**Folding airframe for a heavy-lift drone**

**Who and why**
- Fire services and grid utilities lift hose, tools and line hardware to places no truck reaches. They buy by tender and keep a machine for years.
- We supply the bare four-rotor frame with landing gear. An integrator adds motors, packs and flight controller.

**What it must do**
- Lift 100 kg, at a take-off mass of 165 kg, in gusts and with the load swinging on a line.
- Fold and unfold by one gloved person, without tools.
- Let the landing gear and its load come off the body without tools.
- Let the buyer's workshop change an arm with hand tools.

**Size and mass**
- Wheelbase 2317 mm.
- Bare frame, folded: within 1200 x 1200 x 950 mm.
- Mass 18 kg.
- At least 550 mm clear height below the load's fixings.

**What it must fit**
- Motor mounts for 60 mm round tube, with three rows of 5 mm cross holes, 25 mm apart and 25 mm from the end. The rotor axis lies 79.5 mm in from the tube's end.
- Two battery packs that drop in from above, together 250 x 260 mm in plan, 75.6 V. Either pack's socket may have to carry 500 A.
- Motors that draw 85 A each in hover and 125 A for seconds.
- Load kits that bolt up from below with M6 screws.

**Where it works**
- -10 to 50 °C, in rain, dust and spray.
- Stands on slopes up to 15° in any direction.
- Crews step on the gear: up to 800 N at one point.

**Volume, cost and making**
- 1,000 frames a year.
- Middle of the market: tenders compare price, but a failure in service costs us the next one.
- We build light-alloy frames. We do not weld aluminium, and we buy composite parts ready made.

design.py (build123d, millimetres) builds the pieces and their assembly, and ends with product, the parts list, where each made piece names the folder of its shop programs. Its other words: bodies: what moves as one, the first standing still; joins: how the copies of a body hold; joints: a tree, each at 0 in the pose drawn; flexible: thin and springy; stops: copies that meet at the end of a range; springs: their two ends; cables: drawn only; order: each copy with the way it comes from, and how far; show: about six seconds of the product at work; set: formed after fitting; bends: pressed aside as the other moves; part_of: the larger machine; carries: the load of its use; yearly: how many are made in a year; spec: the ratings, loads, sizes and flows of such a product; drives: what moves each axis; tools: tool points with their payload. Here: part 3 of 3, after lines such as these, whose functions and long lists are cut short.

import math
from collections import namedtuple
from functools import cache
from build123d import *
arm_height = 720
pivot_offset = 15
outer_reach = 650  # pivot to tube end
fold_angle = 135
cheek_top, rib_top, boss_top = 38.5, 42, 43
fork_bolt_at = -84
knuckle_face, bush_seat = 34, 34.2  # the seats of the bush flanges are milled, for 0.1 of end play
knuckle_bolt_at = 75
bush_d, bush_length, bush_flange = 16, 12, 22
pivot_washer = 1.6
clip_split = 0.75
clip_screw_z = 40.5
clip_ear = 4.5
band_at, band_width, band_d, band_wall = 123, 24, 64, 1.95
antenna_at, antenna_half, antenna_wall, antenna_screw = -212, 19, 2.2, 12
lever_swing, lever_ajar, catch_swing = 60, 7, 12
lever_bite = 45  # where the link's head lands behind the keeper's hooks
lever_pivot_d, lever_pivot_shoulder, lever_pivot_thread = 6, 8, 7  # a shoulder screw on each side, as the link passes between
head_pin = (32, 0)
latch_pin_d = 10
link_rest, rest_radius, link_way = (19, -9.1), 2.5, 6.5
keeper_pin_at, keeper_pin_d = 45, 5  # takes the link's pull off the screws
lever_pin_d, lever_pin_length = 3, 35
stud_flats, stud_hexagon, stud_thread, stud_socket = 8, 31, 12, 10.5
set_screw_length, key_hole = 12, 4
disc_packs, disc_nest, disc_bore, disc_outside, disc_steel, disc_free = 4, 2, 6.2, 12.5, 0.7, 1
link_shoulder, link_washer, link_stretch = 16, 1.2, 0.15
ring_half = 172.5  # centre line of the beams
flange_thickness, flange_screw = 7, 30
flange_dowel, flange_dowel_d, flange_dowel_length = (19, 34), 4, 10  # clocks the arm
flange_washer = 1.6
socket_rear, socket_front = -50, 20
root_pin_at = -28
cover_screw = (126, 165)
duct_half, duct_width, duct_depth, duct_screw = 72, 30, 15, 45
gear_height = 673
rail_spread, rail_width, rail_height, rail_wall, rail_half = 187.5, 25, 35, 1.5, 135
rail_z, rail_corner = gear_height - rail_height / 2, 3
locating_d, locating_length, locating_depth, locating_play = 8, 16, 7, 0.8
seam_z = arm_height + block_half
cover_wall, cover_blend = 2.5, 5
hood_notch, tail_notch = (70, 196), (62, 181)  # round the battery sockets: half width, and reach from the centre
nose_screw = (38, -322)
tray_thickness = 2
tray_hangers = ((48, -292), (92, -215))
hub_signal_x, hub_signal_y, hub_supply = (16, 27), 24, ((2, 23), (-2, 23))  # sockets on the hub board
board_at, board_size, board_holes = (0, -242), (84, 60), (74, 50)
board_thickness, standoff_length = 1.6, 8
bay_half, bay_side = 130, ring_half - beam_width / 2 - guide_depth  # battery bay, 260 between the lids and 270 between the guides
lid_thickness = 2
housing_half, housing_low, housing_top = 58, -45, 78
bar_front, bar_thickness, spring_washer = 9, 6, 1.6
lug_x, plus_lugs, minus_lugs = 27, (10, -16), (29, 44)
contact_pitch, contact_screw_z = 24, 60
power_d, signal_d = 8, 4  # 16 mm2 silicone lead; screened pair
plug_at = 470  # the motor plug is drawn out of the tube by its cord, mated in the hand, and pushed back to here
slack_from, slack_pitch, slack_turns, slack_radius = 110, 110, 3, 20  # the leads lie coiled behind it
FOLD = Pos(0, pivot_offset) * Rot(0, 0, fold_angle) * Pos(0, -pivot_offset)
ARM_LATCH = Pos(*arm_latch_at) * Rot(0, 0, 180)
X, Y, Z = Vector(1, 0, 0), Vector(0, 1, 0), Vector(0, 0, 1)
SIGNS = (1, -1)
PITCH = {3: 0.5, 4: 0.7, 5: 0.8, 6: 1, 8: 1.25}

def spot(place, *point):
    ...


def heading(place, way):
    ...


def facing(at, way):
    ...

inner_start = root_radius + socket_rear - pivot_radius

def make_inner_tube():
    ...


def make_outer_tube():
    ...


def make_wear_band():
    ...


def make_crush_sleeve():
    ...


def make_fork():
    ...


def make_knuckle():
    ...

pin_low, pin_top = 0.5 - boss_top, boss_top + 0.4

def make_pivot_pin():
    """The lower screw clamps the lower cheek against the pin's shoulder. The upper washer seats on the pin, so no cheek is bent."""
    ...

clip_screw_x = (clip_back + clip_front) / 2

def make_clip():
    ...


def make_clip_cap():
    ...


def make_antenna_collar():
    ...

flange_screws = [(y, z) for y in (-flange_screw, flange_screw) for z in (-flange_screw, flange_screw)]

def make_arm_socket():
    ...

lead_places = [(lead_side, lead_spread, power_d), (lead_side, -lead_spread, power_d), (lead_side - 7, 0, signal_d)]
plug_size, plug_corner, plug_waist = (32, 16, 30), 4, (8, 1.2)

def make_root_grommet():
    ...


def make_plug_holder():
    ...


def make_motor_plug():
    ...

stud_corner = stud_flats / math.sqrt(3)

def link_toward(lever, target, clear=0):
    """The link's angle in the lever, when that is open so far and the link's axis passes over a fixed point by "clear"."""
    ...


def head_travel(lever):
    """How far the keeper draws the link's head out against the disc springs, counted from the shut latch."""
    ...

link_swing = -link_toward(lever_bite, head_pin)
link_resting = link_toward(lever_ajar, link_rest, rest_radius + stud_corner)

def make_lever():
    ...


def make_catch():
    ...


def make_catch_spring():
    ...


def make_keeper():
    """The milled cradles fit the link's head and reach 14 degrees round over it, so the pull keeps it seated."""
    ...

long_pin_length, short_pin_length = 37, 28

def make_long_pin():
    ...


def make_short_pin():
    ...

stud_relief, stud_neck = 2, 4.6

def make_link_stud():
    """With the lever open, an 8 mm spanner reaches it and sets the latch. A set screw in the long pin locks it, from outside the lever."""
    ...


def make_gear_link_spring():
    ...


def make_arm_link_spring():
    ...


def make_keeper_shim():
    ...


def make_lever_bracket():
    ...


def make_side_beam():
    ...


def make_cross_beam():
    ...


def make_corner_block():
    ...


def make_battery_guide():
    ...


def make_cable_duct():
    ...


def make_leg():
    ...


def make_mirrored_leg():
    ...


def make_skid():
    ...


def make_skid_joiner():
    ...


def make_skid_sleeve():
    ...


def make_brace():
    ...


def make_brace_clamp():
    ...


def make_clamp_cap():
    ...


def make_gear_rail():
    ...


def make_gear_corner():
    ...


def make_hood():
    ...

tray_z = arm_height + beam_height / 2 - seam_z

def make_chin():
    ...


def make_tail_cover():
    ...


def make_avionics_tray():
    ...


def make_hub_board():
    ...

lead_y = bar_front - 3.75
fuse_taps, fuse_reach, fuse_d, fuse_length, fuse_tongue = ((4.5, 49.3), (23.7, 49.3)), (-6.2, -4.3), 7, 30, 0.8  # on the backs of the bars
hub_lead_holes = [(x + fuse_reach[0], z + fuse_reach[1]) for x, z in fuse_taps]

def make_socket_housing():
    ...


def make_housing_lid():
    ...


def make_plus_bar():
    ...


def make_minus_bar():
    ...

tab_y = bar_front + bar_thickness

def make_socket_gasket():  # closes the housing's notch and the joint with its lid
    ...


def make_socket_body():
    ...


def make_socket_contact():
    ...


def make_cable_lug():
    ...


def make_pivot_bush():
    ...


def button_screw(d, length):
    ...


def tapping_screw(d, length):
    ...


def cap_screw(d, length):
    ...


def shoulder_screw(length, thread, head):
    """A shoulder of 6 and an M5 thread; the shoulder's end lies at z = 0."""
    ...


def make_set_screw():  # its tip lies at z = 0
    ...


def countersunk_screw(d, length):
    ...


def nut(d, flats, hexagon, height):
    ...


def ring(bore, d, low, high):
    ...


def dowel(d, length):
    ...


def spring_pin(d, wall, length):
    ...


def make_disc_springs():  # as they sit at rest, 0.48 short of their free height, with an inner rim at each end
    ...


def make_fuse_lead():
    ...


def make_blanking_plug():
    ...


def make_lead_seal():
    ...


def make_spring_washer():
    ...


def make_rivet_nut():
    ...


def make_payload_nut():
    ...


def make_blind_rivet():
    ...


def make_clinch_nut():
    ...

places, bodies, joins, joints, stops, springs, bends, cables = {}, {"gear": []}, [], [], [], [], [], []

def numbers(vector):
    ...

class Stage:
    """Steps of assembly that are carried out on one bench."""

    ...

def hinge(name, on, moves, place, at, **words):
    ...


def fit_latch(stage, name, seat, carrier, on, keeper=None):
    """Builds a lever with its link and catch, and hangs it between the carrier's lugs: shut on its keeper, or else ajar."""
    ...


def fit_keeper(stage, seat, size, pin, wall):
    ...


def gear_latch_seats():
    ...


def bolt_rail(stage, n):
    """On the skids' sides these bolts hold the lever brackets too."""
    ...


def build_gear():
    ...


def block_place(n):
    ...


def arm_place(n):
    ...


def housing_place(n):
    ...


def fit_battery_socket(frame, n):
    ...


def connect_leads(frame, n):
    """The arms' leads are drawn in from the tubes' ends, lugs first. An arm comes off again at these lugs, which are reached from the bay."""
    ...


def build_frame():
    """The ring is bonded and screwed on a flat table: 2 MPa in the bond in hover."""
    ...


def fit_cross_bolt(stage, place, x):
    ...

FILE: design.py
def fit_arm(frame, n):
    name, place, root = f"arm {n + 1}", arm_place(n), block_place(n)
    folded = place * FOLD
    outer, inner = Stage(f"outer {name}", name), Stage(f"inner {name}", "airframe")
    tube = outer.put("Outer tube", folded)
    outer.put("Crush sleeve", folded * Pos(knuckle_bolt_at, 0, 0), -X, 80)
    band = outer.put("Wear band", folded, -X, 130)
    outer.put("Blind rivet", folded * facing((band_at, -band_d / 2, 0), -Y), Z, 12)
    knuckle = outer.put("Hinge knuckle", folded, -X, 90)
    fit_cross_bolt(outer, folded, knuckle_bolt_at)
    bushes = [outer.put("Pivot bush", folded * facing((0, pivot_offset, side * bush_seat), side * Z), Z, bush_length + 4) for side in SIGNS]
    fit_latch(outer, name, folded * ARM_LATCH, knuckle, name)

    stub = inner.put("Inner tube", place)
    inner.put("Crush sleeve", place * Pos(fork_bolt_at, 0, 0), X, 50)
    fork = inner.put("Hinge fork", place, X, 70)
    fit_cross_bolt(inner, place, fork_bolt_at)
    fit_keeper(inner, place * ARM_LATCH, "M4x10", "Short keeper pin", fork)
    if n in (2, 3):
        collar, ears = place * Pos(antenna_at, 0, 0), clip_split + clip_ear - 0.07
        joins.append([inner.put("Antenna collar", collar, -X, 170), stub, "clamp"])
        for side in SIGNS:
            inner.bolt("M4x20", collar, (side * antenna_screw, -ears, -clip_screw_z), -Y, 2 * ears)
    socket = inner.put("Arm socket", root, -X, 90)
    pin = inner.put("Root pin", root * Pos(root_pin_at, 0, -32.5), Z, 75)
    grommet = inner.put("Root grommet", root * Pos(socket_rear + 2, 0, 0) * Plane.YZ.location, -Z, 20)
    frame.take(inner, heading(root, X), 70)
    for y, z in flange_screws:
        frame.put("Flange washer", root * facing((flange_thickness, y, z), X), Z, 20)
        frame.screw("M6x20", root, (flange_thickness + flange_washer, y, z), X)
    clip = frame.put("Stowage clip", place, Y, 50)
    frame.put("Clip cap", place, -Y, 50)
    for side in SIGNS:
        frame.bolt("M4x20", place, (clip_screw_x, -clip_split - clip_ear, side * clip_screw_z), -Y, 2 * (clip_split + clip_ear))
    frame.take(outer, heading(place, (1, 1, 0)).normalized(), 150)
    frame.put("Pivot pin", place * Pos(0, pivot_offset, 0), Z, 100)
    for z, way in ((-boss_top, -Z), (pin_top, Z)):
        frame.put("Pivot washer", place * facing((0, pivot_offset, z), way), Z, 10)
        frame.screw("M6x12", place, Vector(0, pivot_offset, z) + way * pivot_washer, way)
    lead_end = Stage(f"lead end {n + 1}", name)
    holder = lead_end.put("Plug holder", folded * Pos(plug_at + plug_waist[0], 0, 0) * Plane.YZ.location)
    plug = lead_end.put("Motor plug", folded * Pos(plug_at, 0, 0) * Plane.YZ.location, Z, 30)
    frame.take(lead_end, heading(folded, X), outer_reach - plug_at + 5)
    joins.extend([[band, tube, "glue"], [tube, knuckle, "glue"], [stub, fork, "glue"], [stub, socket, "glue"], [pin, socket, "press"], [grommet, stub, "press"], [holder, tube, "press"], [plug, holder, "snap"]])
    joins.extend([bush, knuckle, "press"] for bush in bushes)
    hinge(f"fold {n + 1}", "airframe", name, place, (0, pivot_offset, 0), range=[-fold_angle, 0], after={f"{name} catch": catch_swing, f"{name} lever": lever_swing - lever_ajar}, holds_by=[band, clip])
    stops.extend([{"joint": f"fold {n + 1}", "at": -fold_angle, "between": [knuckle, fork]}, {"joint": f"fold {n + 1}", "at": 0, "between": [band, clip]}])
    bends.append([band, clip])  # the band gives little, and each jaw of the clip springs open by 0.8


def fit_covers(frame):
    place = Pos(0, 0, seam_z)
    frame.put("Chin", place, -Z, 90)
    frame.put("Hood", place, Z, 90)
    frame.put("Tail cover", place, Z, 130)
    for side in SIGNS:
        for x, y in tray_hangers:
            frame.screw("M4x8", place, (side * x, y, tray_z - cover_wall), -Z)
        frame.screw("3.5x13", place, (side * nose_screw[0], nose_screw[1], -cover_wall), -Z)
        for end in SIGNS:
            frame.screw("M4x8", place, (side * cover_screw[0], end * cover_screw[1], cover_wall), Z)

def build_all():
    gear = build_gear()
    frame, keepers = build_frame()
    for n in (3, 1):
        fit_battery_socket(frame, n)
    for n in range(4):
        fit_arm(frame, n)
    for n in (3, 1):
        connect_leads(frame, n)
    fit_covers(frame)
    gear.take(frame, Z, 60)
    heads = []
    for n, seat in enumerate(gear_latch_seats()):
        stage = Stage(f"gear fastener {n + 1}", "gear")
        heads.append(fit_latch(stage, f"gear {n + 1}", seat, stage.put("Lever bracket", seat), "gear", keeper=keepers[n]))
        gear.take(stage, Z, 2.4, heading(seat, Y) * 60)
    for n in (0, 2):
        bolt_rail(gear, n)
    opened = {f"gear {n + 1} lever": lever_swing for n in range(4)}
    joints.insert(0, {"name": "lift off", "type": "slide", "on": "gear", "moves": "airframe", "at": [0, 0, gear_height], "axis": [0, 0, 1], "range": [0, 40], "lifts_off": True, "comes_out": True, "holds_by": [heads[0], keepers[0]], "after": opened})
    joints.sort(key=lambda joint: (joint["name"] != "lift off", not joint["name"].startswith("fold")))
    return gear.steps


order = build_all()

# Supply: two 18-cell packs (75.6 V, not supplied) plug into the front and rear socket, 250 A each; either socket bears the whole
# 500 A. In each housing the middle contact feeds the plus bar and the outer two the minus bars. A 16 mm2 pair through each side beam
# puts the housings in parallel, and a 16 mm2 pair runs from the nearer housing through each arm to its motor plug: 85 A in hover,
# and 125 A for seconds at full thrust, where the speed controllers limit it.
# Hub board: 75.6 V, 0.2 A through a 0.5 mm2 pair, each lead with a 3 A fuse that is screwed to its front bar; it gives 12 V, 1 A to
# the flight controller, and passes one throttle signal to each motor plug through a screened pair. The packs carry their own
# protection; they are switched on only when both are seated, and their switches stop the machine.
# Each arm's leads have 220 mm of slack, of which the fold takes up 60.
def lead(d, finish, points):
    cables.append({"d": d, "finish": finish, "through": [[body, numbers(spot(place, *at)), numbers(heading(place, way).normalized())] for body, place, at, way in points]})


def backward(points):
    return [(body, place, at, -Vector(way)) for body, place, at, way in reversed(points)]


def mirrored(n, end):
    """Points by the rear right corner, taken to the corner n; end tells front from rear."""
    side = 1 if n in (0, 3) else -1
    return lambda *rows: [("airframe", Pos(0, 0, arm_height), (side * x, end * y, z), (side * a, end * b, c)) for (x, y, z), (a, b, c) in rows]


def through_arm(n, y, z):
    """From the root grommet round the pivot pin, and through the coil of slack to the motor plug."""
    place, arm = arm_place(n), f"arm {n + 1}"
    points = [("airframe", place, (x, y, z), X) for x in (inner_start, inner_start + 45, fork_bolt_at, 0)]
    points += [("airframe" if angle < 90 else arm, place * Pos(0, pivot_offset) * Rot(0, 0, angle), (0, y - pivot_offset, z), X) for angle in (45, 90)]
    points += [(arm, place * FOLD, (x, y, z), X) for x in (0, knuckle_bolt_at + 10)]
    phase, rise = 180 - 12 * z, 2 * math.pi * slack_radius / slack_pitch
    points += [(arm, place * FOLD * Rot(phase + 90 * k, 0, 0), (slack_from + k * slack_pitch / 4, slack_radius, 0), (1, 0, rise)) for k in range(1, 4 * slack_turns)]
    return points + [(arm, place * FOLD, (plug_at, 0, z), X)]


def lay_cables():
    y, lug_end = bay_half + lid_thickness + lead_y, lug_x + 24
    hub_z = seam_z - arm_height + tray_z + 14
    under_rim = seam_z - arm_height + (tray_z + tray_thickness) / 2  # between tray and hood
    for n, end in enumerate((1, 1, -1, -1)):
        corner = mirrored(n, end)
        for (side, z, d), finish, start in zip(lead_places, ("black rubber", "red rubber"), (minus_lugs[0], plus_lugs[0])):
            lead(d, finish, corner(((lug_end, y, start), X), ((housing_half + 4, y, start), X), ((122, y + 2, z), (1, 0.4, 0))) + through_arm(n, side, z))
        side, z, d = lead_places[2]
        front, lane = mirrored(3 if n in (0, 3) else 2, -1), -2.5 * end
        plug = (hub_signal_x[end < 0], -board_at[1] - hub_signal_y, hub_z)
        points = front((plug, Z), ((plug[0] + 18, 216 + lane, hub_z + 18 - lane), X), ((82 + lane, 200, 52), (0.4, -1, -0.5)), ((85 + lane, 170, under_rim + 1), -Y))
        if end > 0:
            rows = (((141.5, 108, -18), (0.1, -1, -0.7)), ((151, 95, -36), (0.8, -1, -0.4)), ((ring_half - 9.5, duct_half - 2, -38), -Y))
            points += front(((82, 148, 16), -Z), ((92, 148, -6), (0.8, 0, -1)), ((118, 145, -17), (1, -0.1, 0)), ((139, 133, -18), (0.5, -1, 0)), *rows)
            points += backward(corner(*rows)) + corner(((143, 126, -8), (0.2, 1, 0.5)), ((150, 143, -1), (1, 1.3, 0.1)))
        else:
            points += front(((89, 149, 20), (0.2, -0.2, -1)), ((110, 147, 0), X), ((136, 150, 0), (1, 0.7, 0)))
        lead(d, "black rubber", points + through_arm(n, side, z))
        lead(2, "black rubber", [(f"arm {n + 1}", arm_place(n) * FOLD, at, X) for at in ((plug_at + plug_size[2], 5, 0), (outer_reach - 10, 10, -25))])  # the plug's pull cord
    for n in (0, 1):
        for finish, start, z in (("black rubber", minus_lugs[1], 11), ("red rubber", plus_lugs[1], -11)):
            rows = (((lug_end, y, start), X), ((housing_half + 3, y, start), X), ((112, y + 1, 1.5 * z), X), ((135, y, 1.4 * z), (1, -0.2, 0)), ((161, 118, 1.1 * z), (1, -1.1, 0)), ((ring_half, 80, z), -Y))
            lead(power_d, finish, mirrored(n, 1)(*rows) + backward(mirrored(n, -1)(*rows)))
    for (x, z), finish, pin in zip(hub_lead_holes, ("red rubber", "black rubber"), hub_supply):
        housing, board = housing_place(3), Pos(*board_at, arm_height + hub_z)
        points = [("airframe", housing, at, Y) for at in ((x, tab_y + fuse_length, z), (x / 2, hood_notch[1] - bay_half - 4, under_rim))]
        lead(2, finish, points + [("airframe", board, (pin[0], pin[1] + 11, 13), -Y), ("airframe", board, (*pin, 0), -Z)])


lay_cables()

def each(piece, shape):
    return [place * shape for place in places[piece]]


if __name__ == "__main__":
    assembly = Compound(children=[
        *each("Corner block", make_corner_block()),  # Corner block
        *each("Arm socket", make_arm_socket()),  # Arm socket
        *each("Hinge fork", make_fork()),  # Hinge fork
        *each("Hinge knuckle", make_knuckle()),  # Hinge knuckle
        *each("Lever", make_lever()),  # Lever
        *each("Keeper", make_keeper()),  # Keeper
        *each("Lever bracket", make_lever_bracket()),  # Lever bracket
        *each("Gear corner", make_gear_corner()),  # Gear corner
        *each("Side beam", make_side_beam()),  # Side beam
        *each("Cross beam", make_cross_beam()),  # Cross beam
        *each("Gear rail", make_gear_rail()),  # Gear rail
        *each("Brace", make_brace()),  # Brace
        *each("Leg", make_leg()),  # Leg
        *each("Mirrored leg", make_mirrored_leg()),  # Mirrored leg
        *each("Skid", make_skid()),  # Skid
        *each("Skid joiner", make_skid_joiner()),  # Skid joiner
        *each("Crush sleeve", make_crush_sleeve()),  # Crush sleeve
        *each("Brace clamp", make_brace_clamp()),  # Brace clamp
        *each("Clamp cap", make_clamp_cap()),  # Clamp cap
        *each("Skid sleeve", make_skid_sleeve()),  # Skid sleeve
        *each("Stowage clip", make_clip()),  # Stowage clip
        *each("Clip cap", make_clip_cap()),  # Clip cap
        *each("Antenna collar", make_antenna_collar()),  # Antenna collar
        *each("Battery guide", make_battery_guide()),  # Battery guide
        *each("Cable duct", make_cable_duct()),  # Cable duct
        *each("Catch", make_catch()),  # Catch
        *each("Socket housing", make_socket_housing()),  # Socket housing
        *each("Housing lid", make_housing_lid()),  # Housing lid
        *each("Hood", make_hood()),  # Hood
        *each("Chin", make_chin()),  # Chin
        *each("Tail cover", make_tail_cover()),  # Tail cover
        *each("Pivot pin", make_pivot_pin()),  # Pivot pin
        *each("Long pin", make_long_pin()),  # Long pin
        *each("Short pin", make_short_pin()),  # Short pin
        *each("Link stud", make_link_stud()),  # Link stud
        *each("Catch spring", make_catch_spring()),  # Catch spring
        *each("Gear link spring", make_gear_link_spring()),  # Gear link spring
        *each("Arm link spring", make_arm_link_spring()),  # Arm link spring
        *each("Socket gasket", make_socket_gasket()),  # Socket gasket
        *each("Keeper shim", make_keeper_shim()),  # Keeper shim
        *each("Avionics tray", make_avionics_tray()),  # Avionics tray
        *each("Plus bar", make_plus_bar()),  # Plus bar
        *each("Minus bar", make_minus_bar()),  # Minus bar
        *each("Wear band", make_wear_band()),  # Wear band
        *each("Root grommet", make_root_grommet()),  # Root grommet
        *each("Plug holder", make_plug_holder()),  # Plug holder
        *each("Hub board", make_hub_board()),  # Hub board
        *each("Inner tube", make_inner_tube()),  # Inner tube
        *each("Outer tube", make_outer_tube()),  # Outer tube
        *each("Socket body", make_socket_body()),  # Socket body
        *each("Socket contact", make_socket_contact()),  # Socket contact
        *each("Motor plug", make_motor_plug()),  # Motor plug
        *each("Cable lug", make_cable_lug()),  # Cable lug
        *each("Pivot bush", make_pivot_bush()),  # Pivot bush
        *each("Lever pivot", shoulder_screw(lever_pivot_shoulder, lever_pivot_thread, 3)),  # Lever pivot
        *each("Link screw", shoulder_screw(link_shoulder, 9.5, 4.5)),  # Link screw
        *each("Link washer", ring(6, 12, 0, link_washer)),  # Link washer
        *each("Set screw", make_set_screw()),  # Set screw
        *each("Disc springs", make_disc_springs()),  # Disc springs
        *each("Wave washer", ring(6.4, 12, 0, 0.5)),  # Wave washer
        *each("Short keeper pin", spring_pin(keeper_pin_d, 1, 10)),  # Short keeper pin
        *each("Long keeper pin", spring_pin(keeper_pin_d, 1, 18)),  # Long keeper pin
        *each("Flange dowel", dowel(flange_dowel_d, flange_dowel_length)),  # Flange dowel
        *each("Flange washer", ring(6.4, 12, 0, flange_washer)),  # Flange washer
        *each("Payload nut", make_payload_nut()),  # Payload nut
        *each("Fuse lead", make_fuse_lead()),  # Fuse lead
        *each("Blanking plug", make_blanking_plug()),  # Blanking plug
        *each("Lead seal", make_lead_seal()),  # Lead seal
        *each("Lever pin", spring_pin(lever_pin_d, 0.6, lever_pin_length)),  # Lever pin
        *each("Spring washer", make_spring_washer()),  # Spring washer
        *each("Rivet nut", make_rivet_nut()),  # Rivet nut
        *each("Blind rivet", make_blind_rivet()),  # Blind rivet
        *each("Pivot washer", ring(6.4, 18, 0, pivot_washer)),  # Pivot washer
        *each("Root pin", dowel(6, 65)),  # Root pin
        *each("Locating pin", dowel(locating_d, locating_length)),  # Locating pin
        *each("Lock nut M4", nut(4, 7, 3.2, 5)),  # Lock nut M4
        *each("Lock nut M5", nut(5, 8, 4.7, 6.2)),  # Lock nut M5
        *each("Insert M3", ring(3, 4, -4, 0)),  # Insert M3
        *each("Standoff", ring(3, 4.2, 0, standoff_length)),  # Standoff
        *each("Clinch nut", make_clinch_nut()),  # Clinch nut
        *each("Screw M3x6", button_screw(3, 6)),  # Screw M3x6
        *each("Screw M3x10", button_screw(3, 10)),  # Screw M3x10
        *each("Screw M4x8", button_screw(4, 8)),  # Screw M4x8
        *each("Screw M4x10", button_screw(4, 10)),  # Screw M4x10
        *each("Screw M4x14", button_screw(4, 14)),  # Screw M4x14
        *each("Screw M4x20", button_screw(4, 20)),  # Screw M4x20
        *each("Screw M4x40", button_screw(4, 40)),  # Screw M4x40
        *each("Screw M5x8", button_screw(5, 8)),  # Screw M5x8
        *each("Screw M5x10", button_screw(5, 10)),  # Screw M5x10
        *each("Screw M5x35", button_screw(5, 35)),  # Screw M5x35
        *each("Screw M5x40", button_screw(5, 40)),  # Screw M5x40
        *each("Screw M5x50", button_screw(5, 50)),  # Screw M5x50
        *each("Screw M5x75", cap_screw(5, 75)),  # Screw M5x75
        *each("Screw M6x10", button_screw(6, 10)),  # Screw M6x10
        *each("Screw M6x12", button_screw(6, 12)),  # Screw M6x12
        *each("Screw M6x14", button_screw(6, 14)),  # Screw M6x14
        *each("Screw M6x20", cap_screw(6, 20)),  # Screw M6x20
        *each("Screw 2.9x13", countersunk_screw(2.9, 13)),  # Screw 2.9x13
        *each("Screw 3.5x13", tapping_screw(3.5, 13)),  # Screw 3.5x13
    ])


def made(folder, material, finish, **words):
    return {"folder": folder, "material": material, "finish": finish, **words}


def all_four(group, **angles):
    """The same move of each arm's or gear latch's joints."""
    return {f"fold {n}" if part == "fold" else f"{group} {n} {part}": angle for n in (1, 2, 3, 4) for part, angle in angles.items()}


def arms_free(lever):
    """The folded arms' levers open, and the links sink with their rests."""
    link = max(link_toward(lever, link_rest, rest_radius + stud_corner), -link_swing)
    return {"move": all_four("arm", lever=lever - lever_ajar, link=round(link - link_resting, 2)), "seconds": 0.15}


def latched(group, lever, ajar=0, hang=0, pull=0):
    """The levers move while the links' heads lie in their keepers."""
    return {"move": all_four(group, lever=lever - ajar, link=round(link_toward(lever, head_pin) - hang, 2), head=round(head_travel(lever) - pull, 3)), "seconds": 0.12}


def thread(male, d, start, end):
    return {"male": male, "d": d, "pitch": PITCH[d], "from": list(start), "to": list(end)}


toggle_steps = (0, 9, 18, 27, 37, lever_bite)
pin_threads = [thread(False, 6, (-latch_pin_d / 2, 0, 0), (latch_pin_d / 2, 0, 0)), thread(False, 4, (0, 0, long_pin_length / 2), (0, 0, 3))]
stud_threads = [thread(True, 6, (0, 0, -stud_relief), (0, 0, -stud_thread)), thread(False, 5, (0, 0, stud_hexagon), (0, 0, stud_hexagon - stud_socket))]
BLACK_METAL, BLACK_PLASTIC, WHITE = "#2b2b2d paint", "#262628 plastic", "#e4e5e7 plastic"
CASTING, NYLON, PROFILE = "aluminium A380", "PA6-GF30", "aluminium 6061-T6"
GRAVITY_CASTING, SHEET, STAINLESS, INSULATOR = "aluminium A356", "aluminium 5052-H32", "stainless steel 303", "PA6-GF30 V0"
PIN_STEEL, SPRING_WIRE = "stainless steel 420", "stainless spring steel 301"
SOCKET = "battery socket, blade type, 100 V 500 A"

product = {
    "name": "Folding heavy-lift airframe",
    "yearly": 1000,
    "part_of": "heavy-lift drone",
    "pieces": {
        "Corner block": made("corner_block", CASTING, BLACK_METAL),
        "Arm socket": made("arm_socket", CASTING, BLACK_METAL),
        "Hinge fork": made("hinge_fork", CASTING, BLACK_METAL),
        "Hinge knuckle": made("hinge_knuckle", PROFILE, BLACK_METAL),  # milled from solid
        "Lever": made("lever", CASTING, BLACK_METAL),
        "Keeper": made("keeper", CASTING, BLACK_METAL),
        "Lever bracket": made("lever_bracket", CASTING, BLACK_METAL),
        "Gear corner": made("gear_corner", GRAVITY_CASTING, BLACK_METAL),
        "Side beam": made("side_beam", PROFILE, BLACK_METAL),
        "Cross beam": made("cross_beam", PROFILE, BLACK_METAL),
        "Gear rail": made("gear_rail", PROFILE, BLACK_METAL),
        "Brace": made("brace", PROFILE, BLACK_METAL),
        "Leg": made("leg", PROFILE, BLACK_METAL),
        "Mirrored leg": made("mirrored_leg", PROFILE, BLACK_METAL),
        "Skid": made("skid", PROFILE, BLACK_METAL),
        "Skid joiner": made("skid_joiner", PROFILE, "aluminium"),
        "Crush sleeve": made("crush_sleeve", PROFILE, "aluminium"),
        "Brace clamp": made("brace_clamp", NYLON, BLACK_PLASTIC),
        "Clamp cap": made("clamp_cap", NYLON, BLACK_PLASTIC),
        "Skid sleeve": made("skid_sleeve", NYLON, BLACK_PLASTIC),
        "Stowage clip": made("stowage_clip", NYLON, BLACK_PLASTIC),
        "Clip cap": made("clip_cap", NYLON, BLACK_PLASTIC),
        "Antenna collar": made("antenna_collar", NYLON, BLACK_PLASTIC),
        "Battery guide": made("battery_guide", NYLON, BLACK_PLASTIC),
        "Cable duct": made("cable_duct", NYLON, BLACK_PLASTIC),
        "Catch": made("catch", NYLON, "#d8232a plastic"),
        "Socket housing": made("socket_housing", INSULATOR, BLACK_PLASTIC),
        "Housing lid": made("housing_lid", INSULATOR, BLACK_PLASTIC),
        "Hood": made("hood", "ASA", WHITE),
        "Chin": made("chin", "ASA", WHITE),
        "Tail cover": made("tail_cover", "ASA", WHITE),
        "Pivot pin": made("pivot_pin", PIN_STEEL, "stainless steel"),
        "Long pin": made("long_pin", PIN_STEEL, "stainless steel", threads=pin_threads),
        "Short pin": made("short_pin", PIN_STEEL, "stainless steel"),
        "Link stud": made("link_stud", STAINLESS, "stainless steel", threads=stud_threads),
        "Catch spring": made("catch_spring", "stainless steel 304", "stainless steel"),
        "Gear link spring": made("gear_link_spring", SPRING_WIRE, "stainless steel", flexible=True),
        "Arm link spring": made("arm_link_spring", SPRING_WIRE, "stainless steel", flexible=True),
        "Socket gasket": made("socket_gasket", "rubber EPDM", "black rubber"),
        "Keeper shim": made("keeper_shim", SHEET, BLACK_METAL),
        "Avionics tray": made("avionics_tray", SHEET, "aluminium"),
        "Plus bar": made("plus_bar", "copper", "tin"),
        "Minus bar": made("minus_bar", "copper", "tin"),
        "Wear band": made("wear_band", "TPU", BLACK_PLASTIC),
        "Root grommet": made("root_grommet", "rubber EPDM", "black rubber"),
        "Plug holder": made("plug_holder", "rubber EPDM", "black rubber"),
        "Hub board": made("hub_board", "FR4", "green plastic"),
        "Inner tube": {"bought": "roll-wrapped carbon fibre tube 60 x 56 x 297, glass outer ply, drilled, edges sealed", "material": "carbon fibre", "finish": "#333335 plastic", "grams": 168},
        "Outer tube": {"bought": "roll-wrapped carbon fibre tube 60 x 56 x 634, glass outer ply, drilled, edges sealed", "material": "carbon fibre", "finish": "#333335 plastic", "grams": 357},
        "Socket body": {"bought": SOCKET, "material": "PA6-GF30 V0", "finish": BLACK_PLASTIC, "grams": 29},
        "Socket contact": {"bought": SOCKET, "material": "copper", "finish": "gold", "grams": 47, "threads": [thread(False, 6, (0, tab_y, contact_screw_z), (0, tab_y + bar_thickness, contact_screw_z))]},
        "Motor plug": {"bought": "anti-spark power plug with signal pins and pull cord, 100 V 150 A", "material": "PA6", "finish": BLACK_PLASTIC, "grams": 24},
        "Cable lug": {"bought": "bare ring terminal 16 mm2, M6", "material": "copper, tinned", "finish": "tin", "grams": 4.9},
        "Pivot bush": {"bought": "flanged composite bush 14 x 16 x 12, flange 22", "material": "mild steel strip with sintered bronze and PTFE lining", "finish": "tin-plated steel", "grams": 5.7},
        "Lever pivot": {"bought": "low-head shoulder screw 6 x 8, M5 x 7, stainless", "material": "stainless steel", "finish": "stainless steel", "grams": 4.6, "threads": [thread(True, 5, (0, 0, 0), (0, 0, -lever_pivot_thread))]},
        "Link screw": {"bought": "shoulder screw 6 x 16, M5, ISO 7379, 12.9", "material": "alloy steel, zinc flake", "finish": "zinc steel", "grams": 7.5, "threads": [thread(True, 5, (0, 0, 0), (0, 0, -9.5))]},
        "Link washer": {"bought": "hardened support washer DIN 988 S 6 x 12 x 1.2", "material": "spring steel, zinc flake", "finish": "zinc steel", "grams": 0.8},
        "Set screw": {"bought": "brass-tipped socket set screw M4 x 12, stainless", "material": "stainless steel", "finish": "stainless steel", "grams": 0.9, "threads": [thread(True, 4, (0, 0, 1.9), (0, 0, set_screw_length))]},
        "Disc springs": {"bought": f"{disc_packs * disc_nest} disc springs DIN 2093 A {disc_outside} x {disc_bore} x {disc_steel}, each {disc_free} high, as {disc_packs} nested pairs in series, greased", "material": "spring steel 51CrV4, zinc flake", "finish": "zinc steel", "grams": 4.1, "flexible": True},
        "Wave washer": {"bought": "DIN137 M6", "finish": "stainless steel"},
        "Short keeper pin": {"bought": "slotted spring pin ISO 8752 5 x 10, stainless", "material": "stainless spring steel", "finish": "stainless steel", "grams": 1},
        "Long keeper pin": {"bought": "slotted spring pin ISO 8752 5 x 18, stainless", "material": "stainless spring steel", "finish": "stainless steel", "grams": 1.7},
        "Flange dowel": {"bought": "ISO2338 4x10", "finish": "stainless steel"},
        "Flange washer": {"bought": "ISO7089 M6", "finish": "zinc steel"},
        "Payload nut": {"bought": "blind rivet nut M6, flat head, sheet 0.5-3, steel", "material": "zinc steel", "finish": "zinc steel", "grams": 4.28, "threads": [thread(False, 6, (0, 0, -7.5), (0, 0, -14))]},
        "Fuse lead": {"bought": "sealed in-line fuse 3 A 125 V DC with M3 ring tongue", "material": "PVC, with a tinned copper tongue", "finish": BLACK_PLASTIC, "grams": 3},
        "Blanking plug": {"bought": "blanking grommet for a 7 mm hole", "material": "rubber EPDM", "finish": "black rubber", "grams": 0.3},
        "Lead seal": {"bought": "slot-in grommet for an 8 mm lead, slot 12 x 11.4", "material": "rubber EPDM", "finish": "black rubber", "grams": 0.7},
        "Lever pin": {"bought": "slotted spring pin ISO 8752 3 x 35, stainless", "material": "stainless spring steel", "finish": "stainless steel", "grams": 1.2, "flexible": True},
        "Spring washer": {"bought": "spring lock washer M6, DIN 127 B, 6.1 x 11.8 x 1.6", "material": "zinc steel", "finish": "zinc steel", "grams": 0.9},
        "Rivet nut": {"bought": "blind rivet nut M4, flat head, sheet 0.5-3, steel", "material": "zinc steel", "finish": "zinc steel", "grams": 1.4, "threads": [thread(False, 4, (0, 0, -5.5), (0, 0, -10))]},
        "Blind rivet": {"bought": "blind rivet 3.2 x 8, dome, stainless, grip 3 to 5", "material": "stainless steel", "finish": "stainless steel", "grams": 0.8, "set": True},
        "Pivot washer": {"bought": "washer ISO 7093 M6, 6.4 x 18 x 1.6", "finish": "stainless steel"},
        "Root pin": {"bought": "ISO2338 6x65", "finish": "stainless steel"},
        "Locating pin": {"bought": "ISO2338 8x16", "finish": "stainless steel"},
        "Lock nut M4": {"bought": "ISO10511 M4", "finish": "blackened steel"},
        "Lock nut M5": {"bought": "ISO7040 M5", "finish": "blackened steel"},
        "Insert M3": {"bought": "INSERT M3x4", "finish": "brass"},
        "Standoff": {"bought": "STANDOFF M3x8", "finish": "stainless steel"},
        "Clinch nut": {"bought": "CLINCH M4", "finish": "stainless steel"},
        "Screw M3x6": {"bought": "ISO7380 M3x6", "finish": "stainless steel"},
        "Screw M3x10": {"bought": "ISO7380 M3x10", "finish": "stainless steel"},
        "Screw M4x8": {"bought": "ISO7380 M4x8", "finish": "blackened steel"},
        "Screw M4x10": {"bought": "ISO7380 M4x10", "finish": "stainless steel"},
        "Screw M4x14": {"bought": "ISO7380 M4x14", "finish": "blackened steel"},
        "Screw M4x20": {"bought": "ISO7380 M4x20", "finish": "stainless steel"},
        "Screw M4x40": {"bought": "ISO7380 M4x40", "finish": "stainless steel"},
        "Screw M5x8": {"bought": "ISO7380 M5x8", "finish": "blackened steel"},
        "Screw M5x10": {"bought": "ISO7380 M5x10", "finish": "blackened steel"},
        "Screw M5x35": {"bought": "ISO7380 M5x35", "finish": "stainless steel"},
        "Screw M5x40": {"bought": "ISO7380 M5x40", "finish": "stainless steel"},
        "Screw M5x50": {"bought": "ISO7380 M5x50", "finish": "blackened steel"},
        "Screw M5x75": {"bought": "ISO4762 M5x75", "finish": "stainless steel"},
        "Screw M6x10": {"bought": "ISO7380 M6x10", "finish": "stainless steel"},
        "Screw M6x12": {"bought": "ISO7380 M6x12", "material": "stainless steel, with thread lock DIN 267-27", "finish": "stainless steel"},  # in the pivot pin's ends
        "Screw M6x14": {"bought": "ISO7380 M6x14", "finish": "stainless steel"},
        "Screw M6x20": {"bought": "ISO4762 M6x20", "material": "alloy steel, class 10.9, zinc flake", "finish": "zinc steel"},
        "Screw 2.9x13": {"bought": "countersunk tapping screw ISO 14586 2.9 x 13", "material": "blackened steel", "finish": "blackened steel", "grams": 0.6, "threads": [{"male": True, "d": 2.9, "pitch": -1.1, "from": [0, 0, -1.5], "to": [0, 0, -13]}]},
        "Screw 3.5x13": {"bought": "TAPPING 3.5x13", "finish": "blackened steel"},
    },
    "bodies": bodies,
    "joins": joins,
    "joints": joints,
    "stops": stops,
    "springs": springs,
    "bends": bends,
    "cables": cables,
    "order": order,
    "show": [
        {"move": all_four("arm", catch=catch_swing), "seconds": 0.2},
        *(arms_free(lever) for lever in (20, 33, lever_bite, lever_swing)),
        {"move": all_four("arm", fold=-fold_angle), "seconds": 2.4},
        *(latched("arm", lever, lever_ajar, link_resting, -link_stretch) for lever in reversed(toggle_steps)),
        {"move": all_four("arm", catch=0), "seconds": 0.2},
        {"move": all_four("gear", catch=catch_swing), "seconds": 0.2},
        *(latched("gear", lever) for lever in toggle_steps[1:]),
        {"move": all_four("gear", lever=lever_swing), "seconds": 0.2},
        {"move": {"lift off": 40}, "seconds": 0.8},
    ],
    "drives": [],  # sold bare: arms and latches are worked by hand
    "tools": [{"on": "Gear rail-3", "at": [0, 0, rail_z - rail_height / 2], "payload_kg": 100}],  # the middle of the eight payload nuts
    "carries": [{"on": ["Gear rail-1", "Gear rail-2", "Gear rail-3", "Gear rail-4"], "newtons": 1000}],
    "spec": {"grams": 18000, "volts": 75.6},
}
